**Kick-off: plug-in high-speed motor spindle for HSK-A63 machines**

Customers with machining and turn-mill centres want to run small cutters, drills and grinding pins, but their main spindles are far too slow for them. We will offer a slim electric motor spindle that is loaded by hand like a tool holder. The machine's own spindle stays locked and provides the feed. Plan on 300 a year at a works cost of €1,800 or less.

**It must fit**
- The host's HSK-A63 interface to ISO 12164-1, clamped with 18 kN. The host's clamp fills the hollow taper, so no supply can pass there.
- ISO 15488 ER8 collets; the nut is tightened to 5 N m.
- Our external converter: 36 V three-phase, up to 1,000 Hz, sensorless, with a PTC input for overheating.
- Dry shop air at 2.5 to 5 bar through a 4 x 2.5 mm hose. Hosts have no oil supply for it.

**Targets**
- At least 50,000 rpm.
- 180 W at the shaft without pause, 330 W in short duty.
- 40 N sideways and 40 N thrust at the collet nut's face; the nose gives no more than 0.015 mm under the side force.
- Run-out no more than 0.01 mm on a test pin, close to the nut.
- No more than 190 mm from the flange's contact face to the collet nut's face.
- The first 100 mm behind the nut's face must enter a 48 mm bore.
- No more than 2 kg without the cable.
- No more than 70 l/min of air.

**Surroundings and service**
It works in flood coolant and fine chips, inside the machine's guarded enclosure. Service must be able to change the bearings without disturbing the wiring, and to replace the motor without scrapping the HSK interface.

# The design

**Speed first**

The converter stops at 1,000 Hz. A four-pole rotor would reach only 30,000 rpm on that, so the rotor has two poles and the top speed is 60,000 rpm. I design every rotating piece for that speed.

Hosts have no oil supply, so the bearings are greased for life. I want mean diameter times speed below 1,000,000 for grease and ceramic balls. A 12 x 21 bearing would make a stiffer shaft, but it comes to 16.5 x 60,000 = 990,000, which leaves almost nothing in hand. A 10 x 19 x 5 bearing gives 14.5 x 60,000 = 870,000, so I take that and keep the overhang short.

The nut's face is 28 mm ahead of the first bearing's centre. If the front pair alone carried the 40 N, with 13 mm between centres, the first bearing would see 40 x 41 / 13 = 126 N. Bending is mild: at the 9 mm neck beside the journal it is 40 x 26.3 / 71.6 = 15 MPa. Stiffness decides the shaft. Strength does not.

**Shank, holder and cartridge**

One piece from taper to nose would be simple to draw. It would start as a 63 mm bar 160 mm long, 3.9 kg, and one spoiled motor bore would scrap a finished taper. Two pieces start from about 2.6 kg. At our cost target I split them: a shank in 20MnCr5, case-hardened and ground for the 18 kN clamp, and a holder in 42CrMo4 used as sold. A 34 mm spigot, 0.02 mm tight at nominal size, centres them. Six M3 screws enter from the shank's cavity, on a 26.5 mm circle. The side force bends this joint with 40 x 143 = 5.7 N m, which adds 5,720 / (3 x 13.25) = 144 N to the worst screw. That is small for an M3.

The motor could be built straight into the holder, but then a burnt winding would take the holder with it. I put it in a sleeve of its own, which fits a 28 mm bore over 57 mm of its length, with 0.005 mm of play. Side screws would dent the sleeve's 1.5 mm wall over the stator. Instead, a clamp flange squeezes the sleeve's 31 mm collar against the holder's face.

The flange's four M3 screws sit on a 36 mm circle, and their 5.5 mm heads reach 41.6 mm across. That sets the body at 42 mm. A round 48 mm holder over the same bore would use all the room allowed, but it adds at least 0.34 kg and takes the spindle past 2 kg.

**A rotor that leaves through the nose**

Bearings must come out without touching the wiring, so the whole rotor draws forwards. The rear bearing is 5 x 11 x 3, and its 11 mm outside passes the stator's 12 mm bore. The magnet sleeve and balance rings are also 11 mm.

The front bearings are a matched back-to-back pair, 8 mm apart on two spacers lapped to one length. Their 20 N preload lifts off at about 2.83 x 20 = 57 N of thrust, above the 40 N asked as long as no side force acts with it. A screwed nose cap clamps the outer rings against a shoulder, and a labyrinth nut clamps the inner rings.

The rear bearing must float. If the rotor runs 50 K warmer than the sleeve, the 61 mm between shoulders grows 61 x 0.000012 x 50 = 0.04 mm. The outer ring therefore slides in a blind seat, pushed forwards by a 15 N wave spring on a picked shim.

The shaft is nitrided 31CrMoV9. Nitriding distorts little, and the threads and the cone's thin rim are left tough. The user's spanner loads it harder than the cut does: 5 N m at the flats, on a ring 8 mm outside and 6.03 mm inside, gives 5,000 x 4 / 272 = 74 MPa of shear. The magnet is a SmCo ring, bonded to the shaft. At 31.3 m/s its hoop stress is about 8,400 x 31.3² = 8 MPa. A 0.5 mm titanium sleeve guards it and holds the pieces if it cracks.

The stator is 44 mm long, with six slots. I expect 0.0084 N m per ampere, so 4 A gives 0.0084 x 4 x 6,283 = 211 W and 7 A gives 369 W. A core half as long again would give more torque, but it puts the nut's face at 169 + 22 = 191 mm, past the 190 allowed. The core takes 220 sheets of 0.2 mm, or 66,000 a year. I judge that too few for a stamping die, so they are laser-cut and bonded.

**One air supply for cooling and sealing**

Air enters at the rear, cools the winding and leaves at the nose, where it keeps coolant out. Blown through the front bearings it would carry off their grease. Ten grooves in the sleeve, 10 x 1.6 x 1.1 = 18 mm², lead it round them, and a 0.05 mm gap between the spacers discourages the short cut. It leaves through two 0.15 mm gaps between labyrinth nut and nose cap. The nipple's 1.2 mm bore meters it: choked flow at 5 bar, with a discharge coefficient of 0.7, is about 56 l/min.

**Getting the cable out**

The taper is closed to us, so cable and hose leave sideways through a window at the holder's rear, clear of the slim front. The rear cap carries both ports and a 16 x 21 mm terminal box, open below. Five splices are soldered there, the earth lug is screwed down, and polyurethane is poured over them. A plug would be one more thing to seal.

**Making and assembling**

At 300 a year nearly everything is turned from bar, then milled and ground where it fits. The shaft's bearing seats are ground in one holding for run-out. Bearings, precision collet and nut, magnet, spring, seals, gland, nipple, cable and screws are bought. Shank and clamp flange share one M3 x 12 screw.

1. Build the rotor with its bearings, then balance it on the two brass rings.
2. Wind the core, fit the thermistor, impregnate, and bond the core into the sleeve.
3. Press in the rear cap with spring and shim. Solder, test and pot.
4. Insert the rotor from the front and screw in the nose cap with its O-ring.
5. Press and bolt the holder to the shank.
6. Feed the cable out through the window, slide the cartridge in, and tighten the clamp flange.
7. Fit gland, nipple, collet and nut, then run in.

**Check against the brief**

- HSK-A63 and ER8 interfaces: met, made to the standards' sizes; holding under 18 kN and 5 N m to be tested.
- Converter and hose: the three-phase winding, PTC thermistor and 4 x 2.5 mm nipple match them; sensorless running to be tested.
- Speed: 60,000 rpm at 1,000 Hz against 50,000; running to be tested.
- Power: 211 W and 369 W calculated, before friction, against 180 and 330; to be tested.
- Side force and thrust: the shaft's stresses and the shank screws' load are low; the rest, above all the bearings under both loads at once, to be tested. Before release their preload must be worked out anew, as 126 N on the first bearing pushes its rings apart with about 126 x tan 15° = 34 N, against 20 N of preload.
- Nose deflection: the 28 mm overhang alone gives about 0.004 mm, and with the bearings I estimate 0.008 to 0.012 mm against 0.015. The holder bends about 0.002 mm more, which leaves almost nothing, so the bearings' stiffness must be calculated before the design is released; then to be tested.
- Run-out: the collet is bought to 0.005 mm and the cone ground to 0.002 mm, and each P4 front bearing may run out by 0.0025 mm. If both run out alike, the sum is 0.0095 mm against 0.01. If they are opposed, the overhang raises their share to 0.0025 x 69 / 13 = 0.013 mm, a miss by itself. So the two must be picked for equal run-out and fitted with their high spots in line; then to be tested on the pin.
- Length: met, 169 mm to the nut's face against 190.
- Slim front: met, 42 mm across against 48, for at least 110 mm against 100, with the nut drawn fully back on a thin shank.
- Mass: met, about 1.7 kg against 2.
- Air: 56 l/min calculated against 70; to be tested.
- Sealing against coolant and fine chips: to be tested. Air must be on before coolant.
- Bearing change: met, the collet nut and nose cap come off and the wiring stays, though the rotor must be balanced again.
- Motor change: met, the cartridge leaves holder and shank whole.
- Cost: not costed, so the €1,800 isn't shown; it needs quotes for the bought parts and times for the made ones. The split body, laser-cut core, shared screws and bought parts serve it.

Some weak spots stay open. The cable bends to about 9 mm inside radius beside the flange, where 15 mm is usual, so it must lie still there and be clamped to the headstock within 150 mm. That doesn't cure it: the cable's way out must be changed to give it 15 mm, or a cable found that is rated for 9. It has no screen, as a braid fits neither its 5 mm nor that bend; only the thermistor's pair is twisted. Its interference must be measured with our converter, and a screened cable found if it is too high. A new cable means cutting out the potting.

design.py (build123d, millimetres) builds the pieces and their assembly, and ends with product, the parts list, where each made piece names the folder of its shop programs. Its other words: bodies: what moves as one, the first standing still; joins: how the copies of a body hold; joints: a tree, each at 0 in the pose drawn; after: joints that move first; holds_by: the pair that keeps a setting, or hand, or load; flexible: thin and springy; stops: copies that meet at the end of a range; cables: drawn only; order: each copy with the way it comes from, and how far; show: about six seconds of the product at work; stands: false if it is held, hung or bolted down; mounted: what a wall, door or bench holds; comes_out: pulls right out; along: threaded on before the wire is fixed; prop: only held or worked on; part_of: the larger machine; in_place: wound, tied or threaded where it sits; yearly: how many are made in a year; spec: the ratings, loads, sizes and flows of such a product; turn: leaves its place by turning; harnesses: wires and cables with their ends, holds and runs, cut to length; tolerances: datums, sizes and fits that matter, by piece. Part 1 of 2:

FILE: design.py
"""High-speed motor spindle on an HSK-A63 shank: 60,000 rpm, ER8 collet, cooled and sealed by air.

A round piece has its axis along z and its front face at z = 0; z runs toward the shank, and y is up.
Outlines are (diameter, z) points, grooves (diameter, from, to), threads (diameter, pitch, from, to).
"""
from math import cos, radians, sin, sqrt, tan

from build123d import *


def steps(*rows, edge=0.3, bore=False):
    """Outline of a stepped shaft or bore from z = 0: rows are (diameter, end); outside edges are broken."""
    side = -1 if bore else 1
    points, start = [], 0
    for k, (d, end) in enumerate(rows):
        broken = d - 2 * side * edge
        rises = k == 0 or side * (d - rows[k - 1][0]) > 2 * edge + 0.05
        falls = k == len(rows) - 1 or side * (d - rows[k + 1][0]) > 2 * edge + 0.05
        points += [(broken, start), (d, start + edge)] if rises else [(d, start)]
        points += [(d, end - edge), (broken, end)] if falls else [(d, end)]
        start = end
    return points


def circle_of(diameter, count, start=0):
    """Evenly spaced (x, y) places on a circle."""
    angles = [radians(start + 360 * k / count) for k in range(count)]
    return [(diameter / 2 * cos(a), diameter / 2 * sin(a)) for a in angles]


# Fits, on the diameter
SLIP, SLIDE, BOND, PRESS = 0.02, 0.005, 0.03, 0.02
SPACER_GAP, NOSE_GAP = 0.1, 0.3  # the gap seals between the front bearings and at the nose
DRAW_GAP = 0.3  # stays open under the spigot and the clamp flange, so that the screws clamp

# Screws ISO 4762: diameter, length, head, key
SCREW, EARTH_SCREW = (3, 12, 5.5, 2.5), (3, 5, 5.5, 2.5)
SCREW_CLEAR, SCREW_TAPPED, SCREW_DRILLED = 3.4, 6.5, 8

# Shank, ISO 12164-1 HSK-A63; z = 0 is its contact face
FLANGE_D, FLANGE_L = 63, 26
TAPER_L, GAUGE_D, GAUGE_AT, TAPER = 32, 48.01, 6.3, 1 / 9.98
TAPER_BIG, TAPER_SMALL = GAUGE_D + GAUGE_AT * TAPER, GAUGE_D - (TAPER_L - 1 - GAUGE_AT) * TAPER
RELIEF_D, RELIEF_W = 47.4, 1.2
VEE_AT, VEE_ROOT, VEE_FLOOR, VEE_MOUTH = -18, 55, 3.75, 6.76  # 60 degree flanks, 72.3 over 7 mm pins
VEE_KNEE = FLANGE_D - (VEE_MOUTH - VEE_FLOOR) / tan(radians(30))
VEE_FLANK = [(FLANGE_D, VEE_MOUTH / 2), (VEE_KNEE, VEE_FLOOR / 2), (VEE_ROOT, VEE_FLOOR / 2)]
VEE = [(d, VEE_AT - z) for d, z in VEE_FLANK] + [(d, VEE_AT + z) for d, z in VEE_FLANK[::-1]]
CAVITY_D, CAVITY_FLOOR, UNDERCUT_D, UNDERCUT_R, LIP_AT = 34, -10, 40, 8, 19
UNDERCUT = (UNDERCUT_D - CAVITY_D) / 2
UNDERCUT_FROM, UNDERCUT_TO = sqrt(UNDERCUT * (2 * UNDERCUT_R - UNDERCUT)), LIP_AT - UNDERCUT * tan(radians(30))
DRIVE_DEPTHS, KEY_WIDTHS = {-1: 6, 1: 10}, {-1: 16, 1: 18}  # by side
DRIVE_W, DRIVE_R, FLARE_AT, FLARE_L = 12.54, 1.5, 20.8, 10
DRIVE_FLANK = [(FLARE_AT - FLARE_L, DRIVE_W / 2), (FLARE_AT, DRIVE_W / 2), (FLARE_AT + FLARE_L, DRIVE_W / 2 + FLARE_L)]
DRIVE_SLOT = [(x, -y) for x, y in DRIVE_FLANK] + DRIVE_FLANK[::-1]
KEY_FLOOR, KEY_END, KEY_R = 26.5, -6, 0.5
NOTCH_AT, NOTCH_R = 20, 8
CROSS_D, CROSS_AT = 7.5, 9
CHIP_D, CHIP_DEPTH, CHIP_AT = 10, 5.4, -7
SPIGOT_D, SPIGOT_L = 34, 4  # centres the holder
RECESS_FLOOR = SPIGOT_L + DRAW_GAP - FLANGE_L
SHANK_SCREWS, COUNTERBORE_D, COUNTERBORE = circle_of(26.5, 6), 6, 5
COOLANT_THREAD = (18, 1, RECESS_FLOOR, CAVITY_FLOOR)  # ends at the holder, and takes no tube here
SHANK_OUT = [(FLANGE_D - 1, -FLANGE_L), (FLANGE_D, 0.5 - FLANGE_L), (FLANGE_D, -0.5), (FLANGE_D - 1, 0),
             (TAPER_BIG, 0), (TAPER_SMALL, TAPER_L - 1), (TAPER_SMALL - 1.2, TAPER_L)]
SHANK_IN = [(d, z - FLANGE_L) for d, z in steps(
    (SPIGOT_D, RECESS_FLOOR + FLANGE_L), (17, CAVITY_FLOOR + FLANGE_L), (CAVITY_D, TAPER_L + FLANGE_L), edge=0.5, bore=True)]

# Holder
HOLDER_D, HOLDER_FLATS, HOLDER_L = 42, 36, 102
MOTOR_D, MOTOR_SEAT_L, HOLDER_ROOM_D, HOLDER_ROOM_L = 28, 73, 27.5, 95.5
GLAND_AT, NIPPLE_AT, WINDOW_W, WINDOW_L, WINDOW_FLOOR = 87, 74.5, 20, 30, 6
WINDOW_AT = GLAND_AT - (WINDOW_L - WINDOW_W) / 2
CLAMP_PITCH = 25.5
CLAMP_SCREWS = circle_of(CLAMP_PITCH * sqrt(2), 4, 45)
HOLDER_OUT = steps((HOLDER_D, HOLDER_L), (SPIGOT_D + PRESS, HOLDER_L + SPIGOT_L))
HOLDER_IN = [(MOTOR_D + 0.4, 0), (MOTOR_D, 0.5), (MOTOR_D, MOTOR_SEAT_L), (HOLDER_ROOM_D, MOTOR_SEAT_L + 0.5)]

# Clamp flange
PLATE_T, PLATE_H, CLAMP_L, RIB_D, SCALLOP_R, NOSE_D = 6, 38, 15.5, 35.5, 3.5, 25.4
RIB_GROOVES, RIB_GROOVE_W, RIB_ROOT = [2 + 2.8 * k for k in range(3)], 2, 32.5
COLLAR_D, COLLAR_L = 31, 3  # on the motor sleeve
CLAMP_OUT = steps((RIB_D, CLAMP_L - PLATE_T), (HOLDER_D, CLAMP_L), edge=0.2)
CLAMP_IN = steps((NOSE_D + 0.1, CLAMP_L + DRAW_GAP - COLLAR_L), (COLLAR_D + 0.2, CLAMP_L), edge=0.2, bore=True)

# Bearings 71800 and 718/5: bore, outside, width, ball, balls
FRONT_BEARING = JOURNAL_D, FRONT_SEAT_D, FRONT_W, _, _ = 10, 19, 5, 2.4, 12
REAR_BEARING = TAIL_D, REAR_SEAT_D, REAR_W, _, _ = 5, 11, 3, 1.6, 9

# Spacers: of one length, so that the matched pair keeps its preload; their gap stops air blowing through it
INNER_LAND, OUTER_LAND, SPACER_L, SPACER_RECESS = 12.5, 16.8, 8, 0.5
INNER_SPACER_OUT = steps((INNER_LAND, SPACER_L), edge=0.15)
INNER_SPACER_IN = steps((JOURNAL_D + SLIDE, SPACER_L), edge=0.15, bore=True)
OUTER_SPACER_OUT = steps((FRONT_SEAT_D - SLIP, SPACER_L), edge=0.15)
OUTER_SPACER_IN = steps((OUTER_LAND, SPACER_RECESS), (INNER_LAND + SPACER_GAP, SPACER_L - SPACER_RECESS), (OUTER_LAND, SPACER_L),
                        edge=0.15, bore=True)

# Motor: two poles, six slots
CORE_D, CORE_BORE, CORE_L, HEAD_L, HEAD_D = 25, 12, 44, 6, 22.5
SLOTS, SLOT_IN, SLOT_OUT, TOOTH_W, SLOT_MOUTH = 6, 13, 19.2, 2.9, 1
RING_BORE, MAGNET_D, ROTOR_D, RING_L = 6, 10, 11, 4
ROTOR_SEAT_D = RING_BORE + PRESS
MAGNET_SLEEVE_OUT = [(ROTOR_D, 0), (ROTOR_D, CORE_L)]
MAGNET_SLEEVE_IN = steps((MAGNET_D, CORE_L), edge=0.15, bore=True)
RING_OUT, RING_IN = steps((ROTOR_D, RING_L), edge=0.1), steps((RING_BORE, RING_L), edge=0.3, bore=True)

# Motor sleeve
NOSE_L, NOSE_CHAMFER, FIT_END, SLEEVE_L = 23, 1, 80, 94
SLEEVE_TAIL_D = 27.8  # leads into the holder, and has room to swell over the rear cap
BEARING_AT, CORE_AT, SHOULDER_L, HEAD_ROOM_D = 7.5, 34.5, 2, 24
SHOULDER_AT = BEARING_AT + 2 * FRONT_W + SPACER_L
NOSE_THREAD, NOSE_MOUTH = (22, 0.5, 2.2, 5.5), 22.2  # the O-ring seals in the mouth
NOSE_RELIEF = (NOSE_MOUTH, NOSE_THREAD[3], 7)
AIR_GROOVES, AIR_GROOVE_W, AIR_GROOVE_DEPTH = 10, 1.6, 1.1
SLEEVE_OUT = steps((NOSE_D, NOSE_L - COLLAR_L), (COLLAR_D, NOSE_L), (MOTOR_D - SLIDE, FIT_END), (SLEEVE_TAIL_D, SLEEVE_L), edge=0.1)
SLEEVE_OUT[:2] = (NOSE_D - 2 * NOSE_CHAMFER, 0), (NOSE_D, NOSE_CHAMFER)
SLEEVE_OUT[-3] = (SLEEVE_TAIL_D, FIT_END + 1)
SLEEVE_IN = steps((NOSE_MOUTH, NOSE_THREAD[2]), (NOSE_THREAD[0] - NOSE_THREAD[1], NOSE_RELIEF[2]), (FRONT_SEAT_D, SHOULDER_AT),
                  (OUTER_LAND, SHOULDER_AT + SHOULDER_L), (HEAD_ROOM_D, CORE_AT), (CORE_D, SLEEVE_L), edge=0.1, bore=True)
SLEEVE_IN[:2] = (NOSE_MOUTH + 0.5, 0), (NOSE_MOUTH, 0.6)  # lead-in for the O-ring

# Nose cap
NOSE_CAP_D, NOSE_HEAD_L = NOSE_THREAD[0], 2.3
NOSE_CAP_L = NOSE_HEAD_L + BEARING_AT
CORD, NOSE_RING, NOSE_GROOVE = 1, 20.5, (20.6, 2.9, 4.3)  # O-ring
NOSE_CAP_THREAD = (*NOSE_THREAD[:2], NOSE_GROOVE[2], NOSE_HEAD_L + NOSE_THREAD[3])
PIN_HOLES, PIN_HOLE_D, PIN_HOLE_L = circle_of(17, 2), 2, 2.2  # for a face spanner
AIR_SLOT_W, AIR_SLOT_L, SEAL_LANDS = 4, 1.8, (12, 14)
NOSE_CAP_OUT = steps((NOSE_CAP_D, NOSE_CAP_THREAD[3]), (FRONT_SEAT_D - 0.1, NOSE_CAP_L))
NOSE_CAP_OUT[:2] = (NOSE_CAP_D - 1.4, 0), (NOSE_CAP_D, 0.7)
NOSE_CAP_IN = steps((SEAL_LANDS[0] + NOSE_GAP, 3.2), (SEAL_LANDS[1] + NOSE_GAP, 5.6), (16.4, NOSE_CAP_L), edge=0.1, bore=True)

# Rear cap, which carries the rear bearing
CAP_D, CAP_L, CAP_SPIGOT_D, CAP_SPIGOT_L = 27, 32, CORE_D + 2 * PRESS, 8
SPRING_D, SPRING_BORE, SPRING_T, SPRING_H = 10.8, 8.8, 0.2, 0.8  # as fitted; 1.15 high when free
SHIM_T = 0.3  # picked from 0.1 to 0.5 at assembly, to leave the spring its height
CAP_BEARING_AT = 0.8
SPRING_AT = CAP_BEARING_AT + REAR_W
SEAT_CLOSURE = 0.007  # the seat is ground this much larger, as the spigot's press fit closes it
SEAT_D, SEAT_L = REAR_SEAT_D + SLIDE + SEAT_CLOSURE, SPRING_AT + SPRING_H + SHIM_T  # the outer ring slides in it; it is blind, so no air passes the bearing
LAND, DECK, DECK_FROM = 13, 7, 14.5  # flats for nipple and gland; the cable lies on the deck while the motor slides in
GLAND_PORT, AIR_PORT, EARTH_HOLE = (12, 1.5, 10, 10), (3, 0.5, 4.2, 5.5), (3, 0.5, 4.7, 5.5)  # diameter, pitch, tapped, drilled
DUCT_D, DUCT_R, DUCT_L, LEAD_HOLE_D = 2.5, 8, 12, 2.2
AIR_DUCT, LEAD_HOLES = (0, DUCT_R), circle_of(2 * DUCT_R, 16, 225)[:5]  # three phases and the thermistor's pair
BOX_W, BOX_L, BOX_R, BOX_AT, POTTING_H = 16, 21, 3.5, 20, 10.5  # terminal box, milled from below up to the axis
EARTH_AT = (4.8, 14.5)  # on the thermistor's side, away from the phases
CAP_OUT = steps((CAP_SPIGOT_D, CAP_SPIGOT_L), (CAP_D, CAP_L), edge=0.1)
CAP_OUT[:2] = (CORE_D - 0.4, 0), (CAP_SPIGOT_D, 0.8)
CAP_IN = [(SEAT_D + 0.8, 0), (SEAT_D, 0.6), (SEAT_D, SEAT_L)]

# Places along the spindle, from the shank's contact face
HOLDER_X = -FLANGE_L - HOLDER_L
SLEEVE_X = HOLDER_X - NOSE_L
SHAFT_X, PIN_X = -164.5, -181
CAP_X, GLAND_X, NIPPLE_X = SLEEVE_X + SLEEVE_L - CAP_SPIGOT_L, HOLDER_X + GLAND_AT, HOLDER_X + NIPPLE_AT
CAP_GLAND_AT, CAP_NIPPLE_AT = GLAND_X - CAP_X, NIPPLE_X - CAP_X

# Collet, ISO 15488 ER8, and its nut
PIN_D, PIN_L = 4, 30
ER_D, ER_SLOPE, ER_GAUGE_AT, COLLET_L = 8, 2 * tan(radians(8)), 4.5, 13.6
ER_FACE_D, ER_FACE_SLOPE, COLLET_GROOVE = 6.2, 2 * tan(radians(30)), (6.5, 1.5, 2.7)
SLIT_W, SLIT_L, SLIT_ANGLES = 0.3, 12, (0, 60, 120)  # six from each end let it close by 0.5
COLLET_FACE = [(ER_FACE_D + z * ER_FACE_SLOPE, z) for z in (0, COLLET_GROOVE[1])]
COLLET_CONE = [(ER_D - (z - ER_GAUGE_AT) * ER_SLOPE, z) for z in (COLLET_GROOVE[2], COLLET_L)]
NUT_D, NUT_L, NUT_FLATS, NUT_FLATS_L = 13, 10.8, 12, 3.3
NUT_RECESS, NUT_LIP_END = (8.2, 1.2, 1.7), 2.2
NUT_LIP_D, NUT_LIP_OFF = 7.7, 0.35  # the collet's head springs through this off-centre lip, which keeps and pulls it
NUT_THREAD = (10, 0.75, 3.4, NUT_L)
NUT_SEAT = [(ER_FACE_D + z * ER_FACE_SLOPE, z) for z in (0, NUT_RECESS[1])]
NUT_OUT = [(NUT_D - 2, 0), (NUT_D, 1), *steps((NUT_D, NUT_L))[2:]]

# Labyrinth nut; its first land ends just inside the nose cap's face
FRONT_NUT_L, FRONT_NUT_FLATS, FRONT_NUT_FLATS_AT = NOSE_CAP_L - 0.2, 13, 5.8
FRONT_NUT_OUT = steps((SEAL_LANDS[0], 3.4), (SEAL_LANDS[1], FRONT_NUT_FLATS_AT), (15, 8.3), (INNER_LAND, FRONT_NUT_L), edge=0.15)

# Shaft
SHAFT_OUTSIDE = SLEEVE_X - SHAFT_X
NECK_D, SHAFT_FLATS, FLATS_AT, FLATS_L = 9, 8, 9, 4  # for a flat spanner 2 thick, which clears the nut over the collet's range
JOURNAL_AT, SHAFT_COLLAR_AT = SHAFT_OUTSIDE + BEARING_AT, SHAFT_OUTSIDE + SHOULDER_AT
ROTOR_AT, TAIL_AT = SHAFT_OUTSIDE + CORE_AT - RING_L, CAP_X + CAP_BEARING_AT - SHAFT_X
SHAFT_L, SHAFT_COLLAR_L, TOOL_BORE_D, TOOL_BORE_L, CENTRE_D = TAIL_AT + REAR_W + 0.3, 1.5, 5.2, 18, 2
PILOT_L = 1.1  # passes beyond the nut's thread as the collet closes
NUT_DRAW = 0.8  # the journal begins inside the bearing, so that the labyrinth nut clamps the narrowest matched pair
COLLET_THREAD = (*NUT_THREAD[:2], PILOT_L, NUT_L - ER_GAUGE_AT)
FRONT_THREAD = (*NUT_THREAD[:2], JOURNAL_AT - FRONT_NUT_L, JOURNAL_AT - 1.3)
SHAFT_GROOVES = [(NECK_D, COLLET_THREAD[3], FRONT_THREAD[2]), (NECK_D, FRONT_THREAD[3], JOURNAL_AT + NUT_DRAW)]
SHAFT_OUT = steps((JOURNAL_D, SHAFT_COLLAR_AT), (INNER_LAND, SHAFT_COLLAR_AT + SHAFT_COLLAR_L), (ROTOR_D, ROTOR_AT),
                  (ROTOR_SEAT_D, TAIL_AT), (TAIL_D, SHAFT_L), edge=0.1)
SHAFT_OUT[:2] = (NECK_D, 0), (NECK_D, PILOT_L), (JOURNAL_D, PILOT_L + 0.5)  # lead-ins for the thread and the rear bearing
SHAFT_OUT[-2:] = (TAIL_D, SHAFT_L - 0.3), (TAIL_D - 0.4, SHAFT_L)
SHAFT_CONE = [(ER_D, 0), (TOOL_BORE_D, (ER_D - TOOL_BORE_D) / ER_SLOPE)]

# Air nipple
NIPPLE_HEX, NIPPLE_H, NIPPLE_STUB, NIPPLE_BORE = 5, 8.5, 2.8, 1.2  # the bore meters the air: 33 l/min at 2.5 bar

# Gland and motor cable; z = 0 is the gland's seat
CABLE_D, GLAND_HEX, GLAND_H, GLAND_STUB = 5, 14, 19, 6
GLAND_BORE, GLAND_MOUTH, GRIP_AT, GRIP_L = 7.3, 6, 15, 3  # the seal, as closed on the jacket
BOOT_L = 13  # shrink tube over the jacket's end, up to the seal
CABLE_END, CABLE_BACK, CABLE_FREE = (-3, 33, 19), [-0.7, -0.6, 0.4], 64

# Thermistor and lead bushes in the rear winding head; splices and earth lug in the terminal box
SPLICE_D, SPLICE_L, SPLICE_AT, SPLICE_CUP = 2.2, 7, 11, 1
SLEEVING_D, SLEEVING_BORE, SLEEVING_L = 2, 1.5, 14
SLEEVING_AT = SLEEVE_L - CAP_SPIGOT_L + SPLICE_AT - SLEEVING_L - CORE_AT
SENSOR_D, SENSOR_L, SENSOR_R, SENSOR_TURN = 2.5, 4, 8.2, 304  # it lies along the turns, with a lead under each of its two bushes
SENSOR_AT = SLEEVING_AT - SENSOR_D / 2
SENSOR_PLACE = Rot(0, 0, SENSOR_TURN) * Pos(SENSOR_R, -SENSOR_L / 2, SENSOR_AT) * Rot(-90, 0, 0)
LUG_D, LUG_W, LUG_L, LUG_T, BARREL_R, WASHER_T = 5.8, 3.8, 11, 0.7, 1.5, 0.45
EARTH_PLACE = Pos(EARTH_AT[0], 0, EARTH_AT[1]) * Rot(90, 0, 0)

# Conductors, in the order of the lead holes: net, part, its lead's colour, the cable core's colour, mm2, amps
POWER, SIGNAL = 0.5, 0.14
LEADS = [("U", "Winding-1", "brown", "brown", POWER, 4),
         ("V", "Winding-1", "black", "black", POWER, 4),
         ("W", "Winding-1", "grey", "grey", POWER, 4),
         ("T1", "Thermistor-1", "grey", "white", SIGNAL, 0.002),
         ("T2", "Thermistor-1", "grey", "blue", SIGNAL, 0.002)]
CORES = [(net, colour, mm2, amps) for net, _, _, colour, mm2, amps in LEADS] + [("PE", "green-yellow", POWER, 0)]
WIRE_D, WIRE_BEND = {POWER: 1.4, SIGNAL: 1}, {POWER: 3.4, SIGNAL: 2.5}

# The cores' corners in the rear cap, from splice or lug to the port; earth has a loop, and is the last to come taut
FAN_D, GATHER_Y, LOOP_Y, LOOP_Z = 3.2, 3.5, -8.5, 29.3
FAN = [(x, 0, CAP_GLAND_AT + z) for x, z in circle_of(FAN_D, len(CORES), 180)]
TAILS = [[(x, y, SPLICE_AT + SPLICE_L), (x, y, z)] for (x, y), (_, _, z) in zip(LEAD_HOLES, FAN)]
EARTH_LOOP = [(EARTH_AT[0], -BARREL_R, EARTH_AT[1] + LUG_L), (EARTH_AT[0], -BARREL_R, LOOP_Z),
              (EARTH_AT[0], LOOP_Y, LOOP_Z), (FAN[-1][0], LOOP_Y, FAN[-1][2])]
CORE_WAYS = [[*tail, fan, (0, GATHER_Y, CAP_GLAND_AT), (0, DECK, CAP_GLAND_AT)] for tail, fan in zip([*TAILS, EARTH_LOOP], FAN)]


def turned(outline):
    """The solid between an outline and the axis."""
    with BuildPart() as solid:
        with BuildSketch(Plane.XZ):
            Polygon((0, outline[0][1]), *[(d / 2, z) for d, z in outline if d], (0, outline[-1][1]), align=None)
        revolve(axis=Axis.Z)
    return solid.part


def band(d, start, end, bore=0):
    """A plain disc or ring."""
    with BuildPart() as solid:
        with BuildSketch(Plane.XY.offset(start)):
            Circle(d / 2)
            if bore:
                Circle(bore / 2, mode=Mode.SUBTRACT)
        extrude(amount=end - start)
    return solid.part


def groove(root, start, end):
    return band(FLANGE_D, start, end, bore=root)


def thread(d, pitch, start, end):
    return band(d, start, end)


def drilled(d, depth, angle=140):
    """A blind hole along +z that ends in the drill's point."""
    return turned([(d, 0), (d, depth), (0, depth + d / 2 * tan(radians(90 - angle / 2)))])


def tapped(d, pitch, thread_depth, depth, angle=140):
    return drilled(d - pitch, depth, angle) + band(d, 0, thread_depth)


def flats(across, start, end, count=2):
    """What is milled away to leave flats; the first faces +x."""
    with BuildPart() as waste:
        with BuildSketch(Plane.XY.offset(start)):
            with PolarLocations(across, count):
                Rectangle(across, across)
        extrude(amount=end - start)
    return waste.part


def bush(outside, inside):
    with BuildPart() as piece:
        add(turned(outside))
        add(turned(inside), mode=Mode.SUBTRACT)
    return piece.part


def drive_slot(side):
    """The room for one of the host's keys in the taper's end."""
    with BuildPart() as slot:
        with BuildSketch(Plane.XY.offset(TAPER_L)):
            Polygon(*[(side * x, side * y) for x, y in DRIVE_SLOT], align=None)
        extrude(amount=-DRIVE_DEPTHS[side])
        fillet(slot.edges().group_by(Axis.Z)[0], DRIVE_R)
    return slot.part


def flange_slot(side, floor, y, width):
    """A round-ended slot that opens toward the flange's front."""
    with BuildPart() as slot:
        with BuildSketch(Plane.YZ.offset(side * floor)):
            with Locations((y, -FLANGE_L)):
                SlotOverall(2 * (FLANGE_L + KEY_END), width, rotation=90)
        extrude(amount=side * FLANGE_D)
        fillet(slot.edges().filter_by(Plane.YZ), KEY_R)
    return slot.part


def make_shank():
    with BuildPart() as shank:
        add(bush(SHANK_OUT, SHANK_IN))
        add(thread(*COOLANT_THREAD), mode=Mode.SUBTRACT)
        with BuildSketch(Plane.XZ):
            with BuildLine():  # room for the host's grippers, with the 30 degree clamping shoulder
                wall = Polyline((UNDERCUT_D / 2, UNDERCUT_FROM), (UNDERCUT_D / 2, UNDERCUT_TO), (CAVITY_D / 2, LIP_AT), (CAVITY_D / 2, 0))
                RadiusArc(wall @ 1, wall @ 0, -UNDERCUT_R)
            make_face()
            Polygon(*[(d / 2, z) for d, z in reversed(VEE)], align=None)  # tool changer's groove
            with Locations((FLANGE_D / 2, RELIEF_W / 2)):  # grinding relief
                SlotOverall(FLANGE_D - RELIEF_D, RELIEF_W)
        revolve(axis=Axis.Z, mode=Mode.SUBTRACT)
        for side in (-1, 1):
            add(drive_slot(side), mode=Mode.SUBTRACT)
            add(flange_slot(side, KEY_FLOOR, 0, KEY_WIDTHS[side]), mode=Mode.SUBTRACT)
        add(flange_slot(-1, NOTCH_AT, NOTCH_AT + NOTCH_R, 2 * NOTCH_R), mode=Mode.SUBTRACT)  # index notch
        with BuildSketch(Plane.YZ):  # way in for the key of a manual clamp
            with Locations((0, CROSS_AT)):
                Circle(CROSS_D / 2)
        extrude(amount=FLANGE_D, both=True, mode=Mode.SUBTRACT)
        with BuildSketch(Plane.XZ.offset(FLANGE_D / 2)):  # bore for a data chip
            with Locations((0, CHIP_AT)):
                Circle(CHIP_D / 2)
        extrude(amount=-CHIP_DEPTH, mode=Mode.SUBTRACT)
        with Locations(*[(x, y, CAVITY_FLOOR) for x, y in SHANK_SCREWS]):
            CounterBoreHole(SCREW_CLEAR / 2, COUNTERBORE_D / 2, COUNTERBORE, depth=FLANGE_L)
    return shank.part


def make_holder():
    screw_hole = tapped(SCREW[0], 0.5, SCREW_TAPPED, SCREW_DRILLED)
    with BuildPart() as holder:
        add(bush(HOLDER_OUT, [*HOLDER_IN, (HOLDER_ROOM_D, HOLDER_ROOM_L)]))
        add(flats(HOLDER_FLATS, 0, HOLDER_L), mode=Mode.SUBTRACT)
        with BuildSketch(Plane.XZ.offset(-WINDOW_FLOOR)):  # window for gland and nipple
            with Locations((0, WINDOW_AT)):
                SlotOverall(WINDOW_L, WINDOW_W, rotation=90)
        extrude(amount=-HOLDER_D, mode=Mode.SUBTRACT)
        with Locations(*CLAMP_SCREWS):
            add(screw_hole, mode=Mode.SUBTRACT)
        with Locations(*[(x, y, HOLDER_L + SPIGOT_L) for x, y in SHANK_SCREWS]):
            add(screw_hole, rotation=(180, 0, 0), mode=Mode.SUBTRACT)
    return holder.part


def make_clamp_flange():
    with BuildPart() as flange:
        add(bush(CLAMP_OUT, CLAMP_IN))
        with BuildSketch(Plane.XZ):  # grooves between the cooling ribs
            with Locations(*[(RIB_D / 2, z) for z in RIB_GROOVES]):
                SlotOverall(RIB_D - RIB_ROOT, RIB_GROOVE_W)
        revolve(axis=Axis.Z, mode=Mode.SUBTRACT)
        add(flats(HOLDER_FLATS, 0, CLAMP_L), mode=Mode.SUBTRACT)
        add(flats(PLATE_H, 0, CLAMP_L), rotation=(0, 0, 90), mode=Mode.SUBTRACT)
        with BuildSketch():  # scallops for the screw heads
            with GridLocations(2 * (CLAMP_PITCH - SCALLOP_R), 2 * (CLAMP_PITCH - SCALLOP_R), 2, 2):
                RectangleRounded(CLAMP_PITCH, CLAMP_PITCH, SCALLOP_R)
        extrude(amount=CLAMP_L - PLATE_T, mode=Mode.SUBTRACT)
        with Locations(*CLAMP_SCREWS):
            Hole(SCREW_CLEAR / 2)
    return flange.part


def make_motor_sleeve():
    with BuildPart() as sleeve:
        add(bush(SLEEVE_OUT, SLEEVE_IN))
        add([thread(*NOSE_THREAD), band(*NOSE_RELIEF)], mode=Mode.SUBTRACT)
        with BuildSketch():  # grooves that lead the air round the front bearings
            with PolarLocations(FRONT_SEAT_D / 2 + AIR_GROOVE_DEPTH, AIR_GROOVES):
                Rectangle(FRONT_SEAT_D / 4, AIR_GROOVE_W, align=(Align.MAX, Align.CENTER))
        extrude(amount=CORE_AT, mode=Mode.SUBTRACT)
    return sleeve.part


def make_nose_cap():
    with BuildPart() as cap:
        add(bush(NOSE_CAP_OUT, NOSE_CAP_IN))
        add(groove(*NOSE_GROOVE), mode=Mode.SUBTRACT)
        with Locations((0, 0, NOSE_CAP_L)):  # lets the air in to the labyrinth
            Box(NOSE_CAP_D, AIR_SLOT_W, 2 * AIR_SLOT_L, mode=Mode.SUBTRACT)
            Box(AIR_SLOT_W, NOSE_CAP_D, 2 * AIR_SLOT_L, mode=Mode.SUBTRACT)
        with Locations(*PIN_HOLES):
            add(drilled(PIN_HOLE_D, PIN_HOLE_L), mode=Mode.SUBTRACT)
    return cap.part


def terminal_box(depth):
    with BuildPart() as box:
        with BuildSketch(Plane.XZ):
            with Locations((0, BOX_AT)):
                RectangleRounded(BOX_W, BOX_L, BOX_R)
        extrude(amount=depth)
    return box.part


def make_rear_cap():
    with BuildPart() as cap:
        add(bush(CAP_OUT, CAP_IN))
        with Locations((0, LAND, 0), (0, DECK, DECK_FROM)):
            Box(CAP_D, CAP_D, CAP_L, align=(Align.CENTER, Align.MIN, Align.MIN), mode=Mode.SUBTRACT)
        add(terminal_box(CAP_D), mode=Mode.SUBTRACT)
        with Locations(AIR_DUCT):
            add(drilled(DUCT_D, DUCT_L), mode=Mode.SUBTRACT)
        with Locations(*LEAD_HOLES):
            add(drilled(LEAD_HOLE_D, DUCT_L), mode=Mode.SUBTRACT)
        with Locations((0, DECK, CAP_GLAND_AT)):
            add(tapped(*GLAND_PORT), rotation=(90, 0, 0), mode=Mode.SUBTRACT)
        with Locations((0, LAND, CAP_NIPPLE_AT)):
            add(tapped(*AIR_PORT), rotation=(90, 0, 0), mode=Mode.SUBTRACT)
        with Locations(EARTH_PLACE):
            add(tapped(*EARTH_HOLE), rotation=(180, 0, 0), mode=Mode.SUBTRACT)
    return cap.part


def dressed(corners, mm2):
    """The middle line of a core that is bent round these corners."""
    with BuildLine() as way:
        FilletPolyline(*corners, radius=WIRE_BEND[mm2])
    return way.wire()


def make_potting():
    cores = [(dressed(corners, mm2), WIRE_D[mm2]) for (_, _, mm2, _), corners in zip(CORES, CORE_WAYS)]
    with BuildPart() as potting:
        add(terminal_box(POTTING_H))
        with Locations(*LEAD_HOLES):
            add([band(SLEEVING_D, 0, SPLICE_AT), band(SPLICE_D, SPLICE_AT, SPLICE_AT + SPLICE_L)], mode=Mode.SUBTRACT)
        with Locations(EARTH_PLACE):  # earth screw, and the lug's ring, tongue and barrel
            add([band(EARTH_SCREW[2], 0, LUG_T + WASHER_T + EARTH_SCREW[0]), band(LUG_D, 0, LUG_T)], mode=Mode.SUBTRACT)
            Box(LUG_W, LUG_L, LUG_T, align=(Align.CENTER, Align.MIN, Align.MIN), mode=Mode.SUBTRACT)
            with Locations((0, LUG_L / 2, BARREL_R)):
                Cylinder(BARREL_R, LUG_L, rotation=(90, 0, 0), mode=Mode.SUBTRACT)
        for way, d in cores:
            with BuildSketch(Plane(way @ 0, z_dir=way % 0)):
                Circle(d / 2)
            sweep(path=way, mode=Mode.SUBTRACT)
    return potting.part


def make_shaft():
    with BuildPart() as shaft:
        add(bush(SHAFT_OUT, SHAFT_CONE))
        add(drilled(TOOL_BORE_D, TOOL_BORE_L), mode=Mode.SUBTRACT)
        add([groove(*neck) for neck in SHAFT_GROOVES], mode=Mode.SUBTRACT)
        add(flats(SHAFT_FLATS, FLATS_AT - FLATS_L / 2, FLATS_AT + FLATS_L / 2), mode=Mode.SUBTRACT)
        add(turned([(0, SHAFT_L - CENTRE_D * cos(radians(30))), (CENTRE_D, SHAFT_L)]), mode=Mode.SUBTRACT)  # centre hole
    return shaft.part


def make_labyrinth_nut():
    with BuildPart() as nut:
        add(turned(FRONT_NUT_OUT))
        add(flats(FRONT_NUT_FLATS, FRONT_NUT_FLATS_AT, FRONT_NUT_L), mode=Mode.SUBTRACT)
        Hole(FRONT_THREAD[0] / 2)
    return nut.part


def make_collet():
    with BuildPart() as collet:
        add(turned(COLLET_FACE + COLLET_CONE))
        add(groove(*COLLET_GROOVE), mode=Mode.SUBTRACT)
        Hole(PIN_D / 2)
        for angle, end in [(a + 90, 0) for a in SLIT_ANGLES] + [(a, COLLET_L) for a in SLIT_ANGLES]:  # slits, from each end in turn
            with BuildSketch(Plane.XZ.rotated((0, 0, angle))):
                with Locations((0, end)):
                    SlotOverall(2 * SLIT_L, SLIT_W, rotation=90)
            extrude(amount=ER_D, both=True, mode=Mode.SUBTRACT)
    return collet.part


def make_collet_nut():
    with BuildPart() as nut:
        add(bush(NUT_OUT, NUT_SEAT))
        add([band(*NUT_RECESS), band(NUT_THREAD[0] - NUT_THREAD[1], NUT_LIP_END, NUT_L), thread(*NUT_THREAD)], mode=Mode.SUBTRACT)
        with Locations((NUT_LIP_OFF, 0)):
            add(band(NUT_LIP_D, NUT_RECESS[2], NUT_LIP_END), mode=Mode.SUBTRACT)
        add(flats(NUT_FLATS, 0, NUT_FLATS_L, 6), mode=Mode.SUBTRACT)
    return nut.part


def make_inner_spacer():
    return bush(INNER_SPACER_OUT, INNER_SPACER_IN)


def make_outer_spacer():
    return bush(OUTER_SPACER_OUT, OUTER_SPACER_IN)


def make_balance_ring():
    return bush(RING_OUT, RING_IN)


def make_magnet_sleeve():
    return bush(MAGNET_SLEEVE_OUT, MAGNET_SLEEVE_IN)


def stator_slots():
    with BuildSketch() as slots:
        Circle(SLOT_OUT / 2)
        Circle(SLOT_IN / 2, mode=Mode.SUBTRACT)
        with PolarLocations(SLOT_IN / 2, SLOTS):
            Rectangle(SLOT_IN / 2, TOOTH_W, mode=Mode.SUBTRACT)
        fillet(slots.vertices(), 0.4)
    return slots.sketch


def make_stator_core():
    slots = stator_slots()
    with BuildPart() as core:
        with BuildSketch():
            Circle((CORE_D - BOND) / 2)
            Circle(CORE_BORE / 2, mode=Mode.SUBTRACT)
            add(slots, mode=Mode.SUBTRACT)
            with PolarLocations(CORE_BORE / 2, SLOTS, 180 / SLOTS):
                Rectangle(2 * (SLOT_IN - CORE_BORE), SLOT_MOUTH, mode=Mode.SUBTRACT)
        extrude(amount=CORE_L)
    return core.part


def make_winding():
    slots = stator_slots()
    with BuildPart() as winding:
        extrude(slots, amount=CORE_L)
        add([band(HEAD_D, -HEAD_L, 0, SLOT_IN), band(HEAD_D, CORE_L, CORE_L + HEAD_L, SLOT_IN)])
        add(SENSOR_PLACE * band(SENSOR_D, 0, HEAD_D), mode=Mode.SUBTRACT)  # the thermistor is tucked in between the turns
        with Locations(*LEAD_HOLES[3:]):
            add(band(SLEEVING_BORE, SENSOR_AT, SLEEVING_AT), mode=Mode.SUBTRACT)
        with Locations(*LEAD_HOLES):
            add(band(SLEEVING_D, SLEEVING_AT, CORE_L + HEAD_L), mode=Mode.SUBTRACT)
    return winding.part


def make_thermistor():
    return band(SENSOR_D, 0, SENSOR_L)


def make_magnet():
    return bush(steps((MAGNET_D - BOND, CORE_L), edge=0.2), steps((ROTOR_SEAT_D + BOND, CORE_L), edge=0.2, bore=True))


def make_outer_ring(bore, outside, width, ball, balls):
    """The ring's back, with the high shoulder, lies on z = 0."""
    mean = (bore + outside) / 2
    with BuildPart() as ring:
        add(band(outside, 0, width, mean + 0.4 * ball))
        add(band(mean + 0.94 * ball, width / 2, width), mode=Mode.SUBTRACT)
        with Locations((0, 0, width / 2)):
            Torus(mean / 2, 0.52 * ball, mode=Mode.SUBTRACT)
        chamfer(ring.edges().filter_by(GeomType.CIRCLE).group_by(SortBy.RADIUS)[-1], 0.06 * width)
    return ring.part


def make_inner_ring(bore, outside, width, ball, balls):
    mean = (bore + outside) / 2
    with BuildPart() as ring:
        add(band(mean - 0.6 * ball, 0, width, bore))
        chamfer(ring.edges().filter_by(GeomType.CIRCLE).group_by(SortBy.RADIUS)[0], 0.06 * width)
        add(band(mean + 0.24 * ball, 0.1 * width, 0.9 * width, mean - 0.24 * ball))  # cage
        with Locations((0, 0, width / 2)):
            with PolarLocations(mean / 2, balls):
                Sphere(ball / 2)
    return ring.part


def make_wave_spring():
    rise = (SPRING_H - SPRING_T) / 2
    rims = [Edge.make_spline([(x, y, rise + rise * cos(radians(30 * k))) for k, (x, y) in enumerate(circle_of(d, 36))], periodic=True)
            for d in (SPRING_BORE, SPRING_D)]
    with BuildPart() as spring:
        extrude(Face.make_surface_from_curves(*rims), amount=SPRING_T, dir=(0, 0, 1))
    return spring.part


def make_shim():
    return band(SPRING_D, 0, SHIM_T, SPRING_BORE)


def make_o_ring(bore):
    with BuildPart() as ring:
        Torus((bore + CORD) / 2, CORD / 2)
    return ring.part


def make_screw(d, length, head, key):
    with BuildPart() as screw:
        add(turned([(0.76 * d, -length), (d, 0.12 * d - length), (d, 0), (head, 0), (head, 0.9 * d), (0.9 * head, d)]))
        with BuildSketch(Plane.XY.offset(d)):
            RegularPolygon(key / 2, 6, major_radius=False)
        extrude(amount=-0.55 * d, mode=Mode.SUBTRACT)
    return screw.part


def make_cable_gland():
    d, corners = GLAND_PORT[0], 16
    with BuildPart() as gland:
        add(turned([(d - 1.5, -GLAND_STUB), (d, 0.75 - GLAND_STUB), (d, 0), (corners, 0), (corners, 4), (d, 4), (d, 6),
                    (corners, 6), (corners, GLAND_H - 3.5), (GLAND_HEX - 0.2, GLAND_H - 3), (10, GLAND_H)]))
        add(flats(GLAND_HEX, 0, GLAND_H, 6), rotation=(0, 0, 30), mode=Mode.SUBTRACT)
        add(turned([(GLAND_BORE, -GLAND_STUB), (GLAND_BORE, GRIP_AT - GRIP_L / 2), (CABLE_D, GRIP_AT - GRIP_L / 2),
                    (CABLE_D, GRIP_AT + GRIP_L / 2), (GLAND_MOUTH, GLAND_H)]), mode=Mode.SUBTRACT)
    return gland.part


def make_air_nipple():
    d, corners = AIR_PORT[0], 5.6
    with BuildPart() as nipple:
        add(turned([(d, -NIPPLE_STUB), (d, 0), (corners, 0), (corners, 3), (2.6, 3), (2.6, 6), (3.3, 6), (2.4, NIPPLE_H)]))
        add(flats(NIPPLE_HEX, 0, NIPPLE_H, 6), mode=Mode.SUBTRACT)
        Hole(NIPPLE_BORE / 2)
    return nipple.part


def make_lock_washer():
    return band(EARTH_SCREW[2], 0, WASHER_T, EARTH_SCREW[0] + 0.2)


def make_lead_bush():
    return band(SLEEVING_D, 0, SLEEVING_L, SLEEVING_BORE)


def make_test_pin():
    return turned(steps((PIN_D, PIN_L), edge=0.2))


def make_splice():
    with BuildPart() as splice:
        add(band(SPLICE_D, 0, SPLICE_L))
        add([band(WIRE_D[POWER], z, z + SPLICE_CUP) for z in (0, SPLICE_L - SPLICE_CUP)], mode=Mode.SUBTRACT)
    return splice.part


def point(x, y=0, z=0):
    """A place in the product, measured from the spindle's axis."""
    return [x, y, z + FLANGE_D / 2]


def at(x, y=0, z=0):
    """Lays a piece's axis along the spindle."""
    return Pos(*point(x, y, z)) * Plane.YZ.location

# Places of the pieces along the spindle
FLIP = Rot(180, 0, 0)
NOSE_CAP_X, BEARING_X, CORE_X = SLEEVE_X - NOSE_HEAD_L, SLEEVE_X + BEARING_AT, SLEEVE_X + CORE_AT
NUT_X, LEAD_X, SPRING_X, SPLICE_X = SHAFT_X - ER_GAUGE_AT, CORE_X + SLEEVING_AT, CAP_X + SPRING_AT, CAP_X + SPLICE_AT
NUT_TURN = 30
LIP_R, LIP_Y, LIP_Z = NUT_LIP_D / 2 - NUT_LIP_OFF, cos(radians(NUT_TURN)), sin(radians(NUT_TURN))
FRONT_PAIR = [at(BEARING_X + FRONT_W) * FLIP, at(BEARING_X + FRONT_W + SPACER_L)]  # back to back

if __name__ == "__main__":
    screw = make_screw(*SCREW)
    assembly = Compound(children=[
        at(0) * make_shank(),  # Shank-1
        at(HOLDER_X) * make_holder(),  # Holder-1
        *[at(CAVITY_FLOOR - COUNTERBORE, *p) * screw for p in SHANK_SCREWS],  # Shank screw
        at(HOLDER_X - DRAW_GAP - CLAMP_L) * make_clamp_flange(),  # Clamp flange-1
        *[at(HOLDER_X - DRAW_GAP - PLATE_T, *p) * FLIP * screw for p in CLAMP_SCREWS],  # Clamp screw
        at(SLEEVE_X) * make_motor_sleeve(),  # Motor sleeve-1
        at(NOSE_CAP_X) * make_nose_cap(),  # Nose cap-1
        at(NOSE_CAP_X + sum(NOSE_GROOVE[1:]) / 2) * make_o_ring(NOSE_RING),  # Nose O-ring-1
        at(CORE_X) * make_stator_core(),  # Stator core-1
        at(CORE_X) * make_winding(),  # Winding-1
        at(CORE_X) * SENSOR_PLACE * make_thermistor(),  # Thermistor-1
        at(SHAFT_X) * make_shaft(),  # Shaft-1
        at(CORE_X) * make_magnet(),  # Magnet-1
        at(CORE_X) * make_magnet_sleeve(),  # Magnet sleeve-1
        *[at(x) * make_balance_ring() for x in (CORE_X - RING_L, CORE_X + CORE_L)],  # Balance ring
        *[place * make_outer_ring(*FRONT_BEARING) for place in FRONT_PAIR],  # Front bearing outer ring
        *[place * make_inner_ring(*FRONT_BEARING) for place in FRONT_PAIR],  # Front bearing inner ring
        at(BEARING_X + FRONT_W) * make_inner_spacer(),  # Inner spacer-1
        at(BEARING_X + FRONT_W) * make_outer_spacer(),  # Outer spacer-1
        at(BEARING_X - FRONT_NUT_L) * make_labyrinth_nut(),  # Labyrinth nut-1
        *[at(LEAD_X, *p) * make_lead_bush() for p in LEAD_HOLES],  # Lead bush
        at(SPRING_X) * FLIP * make_outer_ring(*REAR_BEARING),  # Rear bearing outer ring-1
        at(SPRING_X) * FLIP * make_inner_ring(*REAR_BEARING),  # Rear bearing inner ring-1
        at(SPRING_X) * make_wave_spring(),  # Wave spring-1
        at(SPRING_X + SPRING_H) * make_shim(),  # Shim-1
        at(CAP_X) * make_rear_cap(),  # Rear cap-1
        at(CAP_X) * EARTH_PLACE * Pos(0, 0, LUG_T) * make_lock_washer(),  # Lock washer-1
        at(CAP_X) * EARTH_PLACE * Pos(0, 0, LUG_T + WASHER_T) * make_screw(*EARTH_SCREW),  # Earth screw-1
        *[at(SPLICE_X, *p) * make_splice() for p in LEAD_HOLES],  # Splice
        at(CAP_X) * make_potting(),  # Potting-1
        Pos(*point(GLAND_X, 0, DECK)) * make_cable_gland(),  # Cable gland-1
        Pos(*point(NIPPLE_X, 0, LAND)) * make_air_nipple(),  # Air nipple-1
        at(NUT_X) * make_collet(),  # Collet-1
        at(NUT_X) * Rot(0, 0, NUT_TURN) * make_collet_nut(),  # Collet nut-1
        at(PIN_X) * make_test_pin(),  # Test pin-1
    ])


def threads(male, *rows):
    return [{"male": male, "d": d, "pitch": pitch, "from": [0, 0, start], "to": [0, 0, end]} for d, pitch, start, end in rows]


def made(folder, material, finish, **more):
    return {"folder": folder, "material": material, "finish": finish, **more}


def fit(size, d, z, position=None, ra=0.4):
    """A round seat: its fit, and the zone that its axis keeps to the datums."""
    return {"at": [0, d / 2, z], "size": size, "ra": ra, **({"position": position} if position else {})}


def fits(*features, datums=()):
    """Datums are (diameter, z) points on the face that seats and on the round that centres."""
    return {"general": "ISO 2768-fH", "features": features, **({"datums": [[0, d / 2, z] for d, z in datums]} if datums else {})}


def copies(name, places):
    return [f"{name}-{k + 1}" for k in range(len(places))]


def put(way, travel, *names):
    return {"put": list(names), "from": way, "travel": travel}


def in_cap(x, y, z):
    return point(CAP_X + z, x, y)


def soldered(k, z, out):
    """A wire's end in one cup of a splice."""
    return {"on": SPLICES[k], "after": SPLICES[k], "by": "solder", "at": point(SPLICE_X + z, *LEAD_HOLES[k]), "out": out}


def core_run(net, corners, mm2):
    """From its terminal round the corners, to where the cores gather in the gland."""
    return {"via": [net, round(dressed(corners, mm2).length, 1), *[in_cap(*corner) for corner in corners[1:-1]], "jacket"], "dressed": True}


PAIRED = [-0.003, 0.003]  # ground to suit its mate
FRONT, REAR, UP, DOWN = [-1, 0, 0], [1, 0, 0], [0, 0, 1], [0, 0, -1]
FRONT_UNIT = {"bought": "angular contact bearing 71800, 10 x 19 x 5, 15 deg, P4, ceramic balls, shielded, greased, matched DB pair, 20 N preload",
              "material": "bearing steel 100Cr6", "finish": "ground steel", "grams": 2.5}
REAR_UNIT = {**FRONT_UNIT, "bought": "angular contact bearing 718/5, 5 x 11 x 3, 15 deg, P4, ceramic balls, shielded, greased", "grams": 0.6}
SPLICES, BUSHES = copies("Splice", LEAD_HOLES), copies("Lead bush", LEAD_HOLES)

product = {
    "name": "HSK-A63 high-speed motor spindle",
    "yearly": 300,
    "part_of": "machining centre",
    "stands": False,
    "mounted": ["Shank-1"],
    "pieces": {
        "Shank": made("shank", "case-hardening steel 20MnCr5", "ground steel"),
        "Holder": made("holder", "alloy steel 42CrMo4", "blackened steel"),
        "Clamp flange": made("clamp_flange", "stainless steel 303", "stainless steel"),
        "Motor sleeve": made("motor_sleeve", "stainless steel 420", "stainless steel", threads=threads(False, NOSE_THREAD)),
        "Nose cap": made("nose_cap", "stainless steel 303", "stainless steel", threads=threads(True, NOSE_CAP_THREAD)),
        "Rear cap": made("rear_cap", "stainless steel 420", "stainless steel"),
        "Stator core": made("stator_core", "electrical steel NO20", "steel"),
        "Winding": made("winding", "copper winding", "copper"),
        "Shaft": made("shaft", "nitriding steel 31CrMoV9", "ground steel", threads=threads(True, COLLET_THREAD, FRONT_THREAD)),
        "Magnet sleeve": made("magnet_sleeve", "titanium grade 5", "titanium"),
        "Balance ring": made("balance_ring", "brass C360", "brass"),
        "Inner spacer": made("inner_spacer", "bearing steel 100Cr6", "ground steel"),
        "Outer spacer": made("outer_spacer", "bearing steel 100Cr6", "ground steel"),
        "Labyrinth nut": made("labyrinth_nut", "stainless steel 303", "stainless steel", threads=threads(False, (*FRONT_THREAD[:2], 0, FRONT_NUT_L))),
        "Potting": made("potting", "cast polyurethane", "black plastic"),
        "Collet": {"bought": "collet ISO 15488 ER8, 4 mm, run-out 0.005", "material": "spring steel", "finish": "ground steel", "grams": 2},
        "Collet nut": {"bought": "ER8 collet nut M10 x 0.75, hexagon 12, balanced for 60,000 rpm", "material": "hardened steel",
                       "finish": "blackened steel", "grams": 5, "threads": threads(False, NUT_THREAD)},
        "Air nipple": {"bought": "barbed fitting M3 with sealing ring, for 4 x 2.5 tube, bore 1.2", "material": "brass",
                       "finish": "nickel-plated", "grams": 0.9, "threads": threads(True, (*AIR_PORT[:2], 0, -NIPPLE_STUB))},
        "Magnet": {"bought": "ring magnet 9.97 h6 x 6.05 H7 x 44, Sm2Co17, magnetised across", "material": "magnet SmCo", "finish": "steel", "grams": 18},
        "Thermistor": {"bought": "PTC thermistor DIN 44081, 120 C, miniature bead", "material": "ceramic", "finish": "grey plastic", "grams": 0.1},
        "Front bearing outer ring": FRONT_UNIT,
        "Front bearing inner ring": FRONT_UNIT,
        "Rear bearing outer ring": REAR_UNIT,
        "Rear bearing inner ring": REAR_UNIT,
        "Wave spring": {"bought": "wave spring washer for bearing 685, 10.8 x 8.8 x 0.2, 15 N", "material": "spring steel",
                        "finish": "bright steel", "grams": 0.05, "flexible": True},
        "Shim": {"bought": "shim for bearing 685, 10.8 x 8.8 x 0.3", "material": "spring steel", "finish": "bright steel", "grams": 0.07},
        "Nose O-ring": {"bought": "ORING 20.5x1", "material": "rubber FKM"},
        "Shank screw": {"bought": "ISO4762 M3x12", "finish": "blackened steel"},
        "Clamp screw": {"bought": "ISO4762 M3x12", "finish": "blackened steel"},
        "Earth screw": {"bought": "ISO4762 M3x5"},
        "Lock washer": {"bought": "serrated safety washer M3, 3.2 x 5.5 x 0.45", "material": "spring steel", "finish": "bright steel", "grams": 0.05},
        "Lead bush": {"bought": "glass-braid insulating sleeve 1.5 x 2, cut to 14", "material": "glass fibre", "finish": "white", "grams": 0.03},
        "Splice": {"bought": "solder splice to 0.5 mm2, insulated by shrink tube", "material": "copper", "finish": "blue plastic", "grams": 0.1},
        "Cable gland": {"bought": "brass cable gland M12 x 1.5 with O-ring, cable 3 to 6.5 mm, IP68", "material": "brass", "finish": "nickel-plated",
                        "grams": 15, "threads": threads(True, (*GLAND_PORT[:2], 0, -GLAND_STUB))},
        "Test pin": {"bought": "carbide test pin 4 x 30", "material": "tungsten carbide", "finish": "ground steel", "grams": 4, "prop": True},
    },
    "bodies": {
        "frame": ["Shank-1"],  # the rear outer ring follows the shaft's growth against its spring
        "rotor": ["Shaft-1", "Magnet-1", "Magnet sleeve-1", "Balance ring-1", "Balance ring-2", "Inner spacer-1", "Labyrinth nut-1",
                  "Front bearing inner ring-1", "Front bearing inner ring-2", "Rear bearing inner ring-1"],
        "nut": ["Collet nut-1", "Collet-1"],  # the collet travels with the nut without turning, and springs open
        "tool": ["Test pin-1"],
    },
    "joins": [
        ["Stator core-1", "Motor sleeve-1", "glue"], ["Winding-1", "Stator core-1", "glue"],
        ["Magnet-1", "Shaft-1", "glue"], ["Magnet sleeve-1", "Magnet-1", "glue"],
        ["Holder-1", "Shank-1", "press"], ["Rear cap-1", "Motor sleeve-1", "press"],
        ["Balance ring-1", "Shaft-1", "press"], ["Balance ring-2", "Shaft-1", "press"],
        *[[name, "Winding-1", "glue"] for name in ("Thermistor-1", *BUSHES)],  # by the winding's varnish
        *[[name, "Potting-1", "glue"] for name in ("Rear cap-1", *SPLICES)],
        ["Labyrinth nut-1", "Shaft-1", "glue"], ["Nose cap-1", "Motor sleeve-1", "glue"],  # low-strength thread lock
        *[[name, "Holder-1", "glue"] for name in copies("Shank screw", SHANK_SCREWS) + copies("Clamp screw", CLAMP_SCREWS)],  # thread lock
        ["Earth screw-1", "Rear cap-1", "glue"],  # thread lock; the lug lies on bare metal
        ["Collet-1", "Collet nut-1", "snap"],
    ],
    "joints": [
        {"name": "spindle", "type": "hinge", "on": "frame", "moves": "rotor", "at": point(BEARING_X), "axis": FRONT},
        {"name": "loosen", "type": "screw", "on": "rotor", "moves": "nut", "at": point(SHAFT_X), "axis": FRONT,
         "pitch": NUT_THREAD[1], "range": [0, 3240], "comes_out": True},  # on a 3.5 shank it goes three turns below 0
        {"name": "tool", "type": "slide", "on": "nut", "moves": "tool", "at": point(NUT_X), "axis": FRONT, "range": [0, 20],
         "comes_out": True, "after": {"loosen": 720}, "holds_by": ["Collet-1", "Test pin-1"]},
    ],
    "stops": [{"joint": "loosen", "at": 0, "between": ["Collet-1", "Shaft-1"]}],
    "harnesses": [
        # The leads of the star-connected winding and of the thermistor come with the stator, and pass the rear cap in their bushes
        *[{"name": f"Stator lead {net}", "after": BUSHES[k],
           "ends": {"stator": {"on": part, "by": "lead", "at": point(LEAD_X, *LEAD_HOLES[k]), "out": REAR},
                    "splice": soldered(k, SPLICE_CUP, FRONT)},
           "runs": [["stator", SLEEVING_L, "splice"]],
           "wires": [[net, f"stator.{net}", "splice.1", f"{mm2} mm2 PTFE {colour}", amps]]}
          for k, (net, part, colour, _, mm2, amps) in enumerate(LEADS)],
        # The cable is 2 m long, with T1 and T2 twisted; the converter limits the current and trips on the thermistor.
        {"name": "Motor cable", "after": "@cap",
         "ends": {**{net: soldered(k, SPLICE_L - SPLICE_CUP, REAR) for k, (net, *_) in enumerate(LEADS)},
                  "PE": {"on": "Rear cap-1", "after": "Earth screw-1", "by": "ring M3", "at": in_cap(*EARTH_PLACE.position), "out": REAR, "row": DOWN},
                  "jacket": {"by": "strip", "at": point(GLAND_X, 0, DECK), "along": UP, "pitch": 0},
                  "converter": {"by": "open", "at": point(*CABLE_END), "out": CABLE_BACK}},
         "holds": {"boot": {"at": point(GLAND_X, 0, DECK + BOOT_L), "along": UP},
                   "gland": {"by": "Cable gland-1", "after": "Cable gland-1", "at": point(GLAND_X, 0, DECK + GRIP_AT), "along": UP}},
         "runs": [*[core_run(net, corners, mm2) for (net, _, mm2, _), corners in zip(CORES, CORE_WAYS)],
                  {"via": ["jacket", BOOT_L, "boot"], "cover": "shrink"}, ["boot", GRIP_AT - BOOT_L, "gland", CABLE_FREE, "converter"]],
         "wires": [[net, f"{net}.1", f"jacket.{net}", f"{mm2} mm2 FEP {colour}", amps] for net, colour, mm2, amps in CORES],
         "cables": [{"kind": f"4x{POWER}+2x{SIGNAL} FEP flex cable, PUR jacket", "d": CABLE_D, "from": "jacket", "to": "converter",
                     "cores": [[net, net, net, f"{colour} {mm2} mm2", amps] for net, colour, mm2, amps in CORES]}]},
    ],
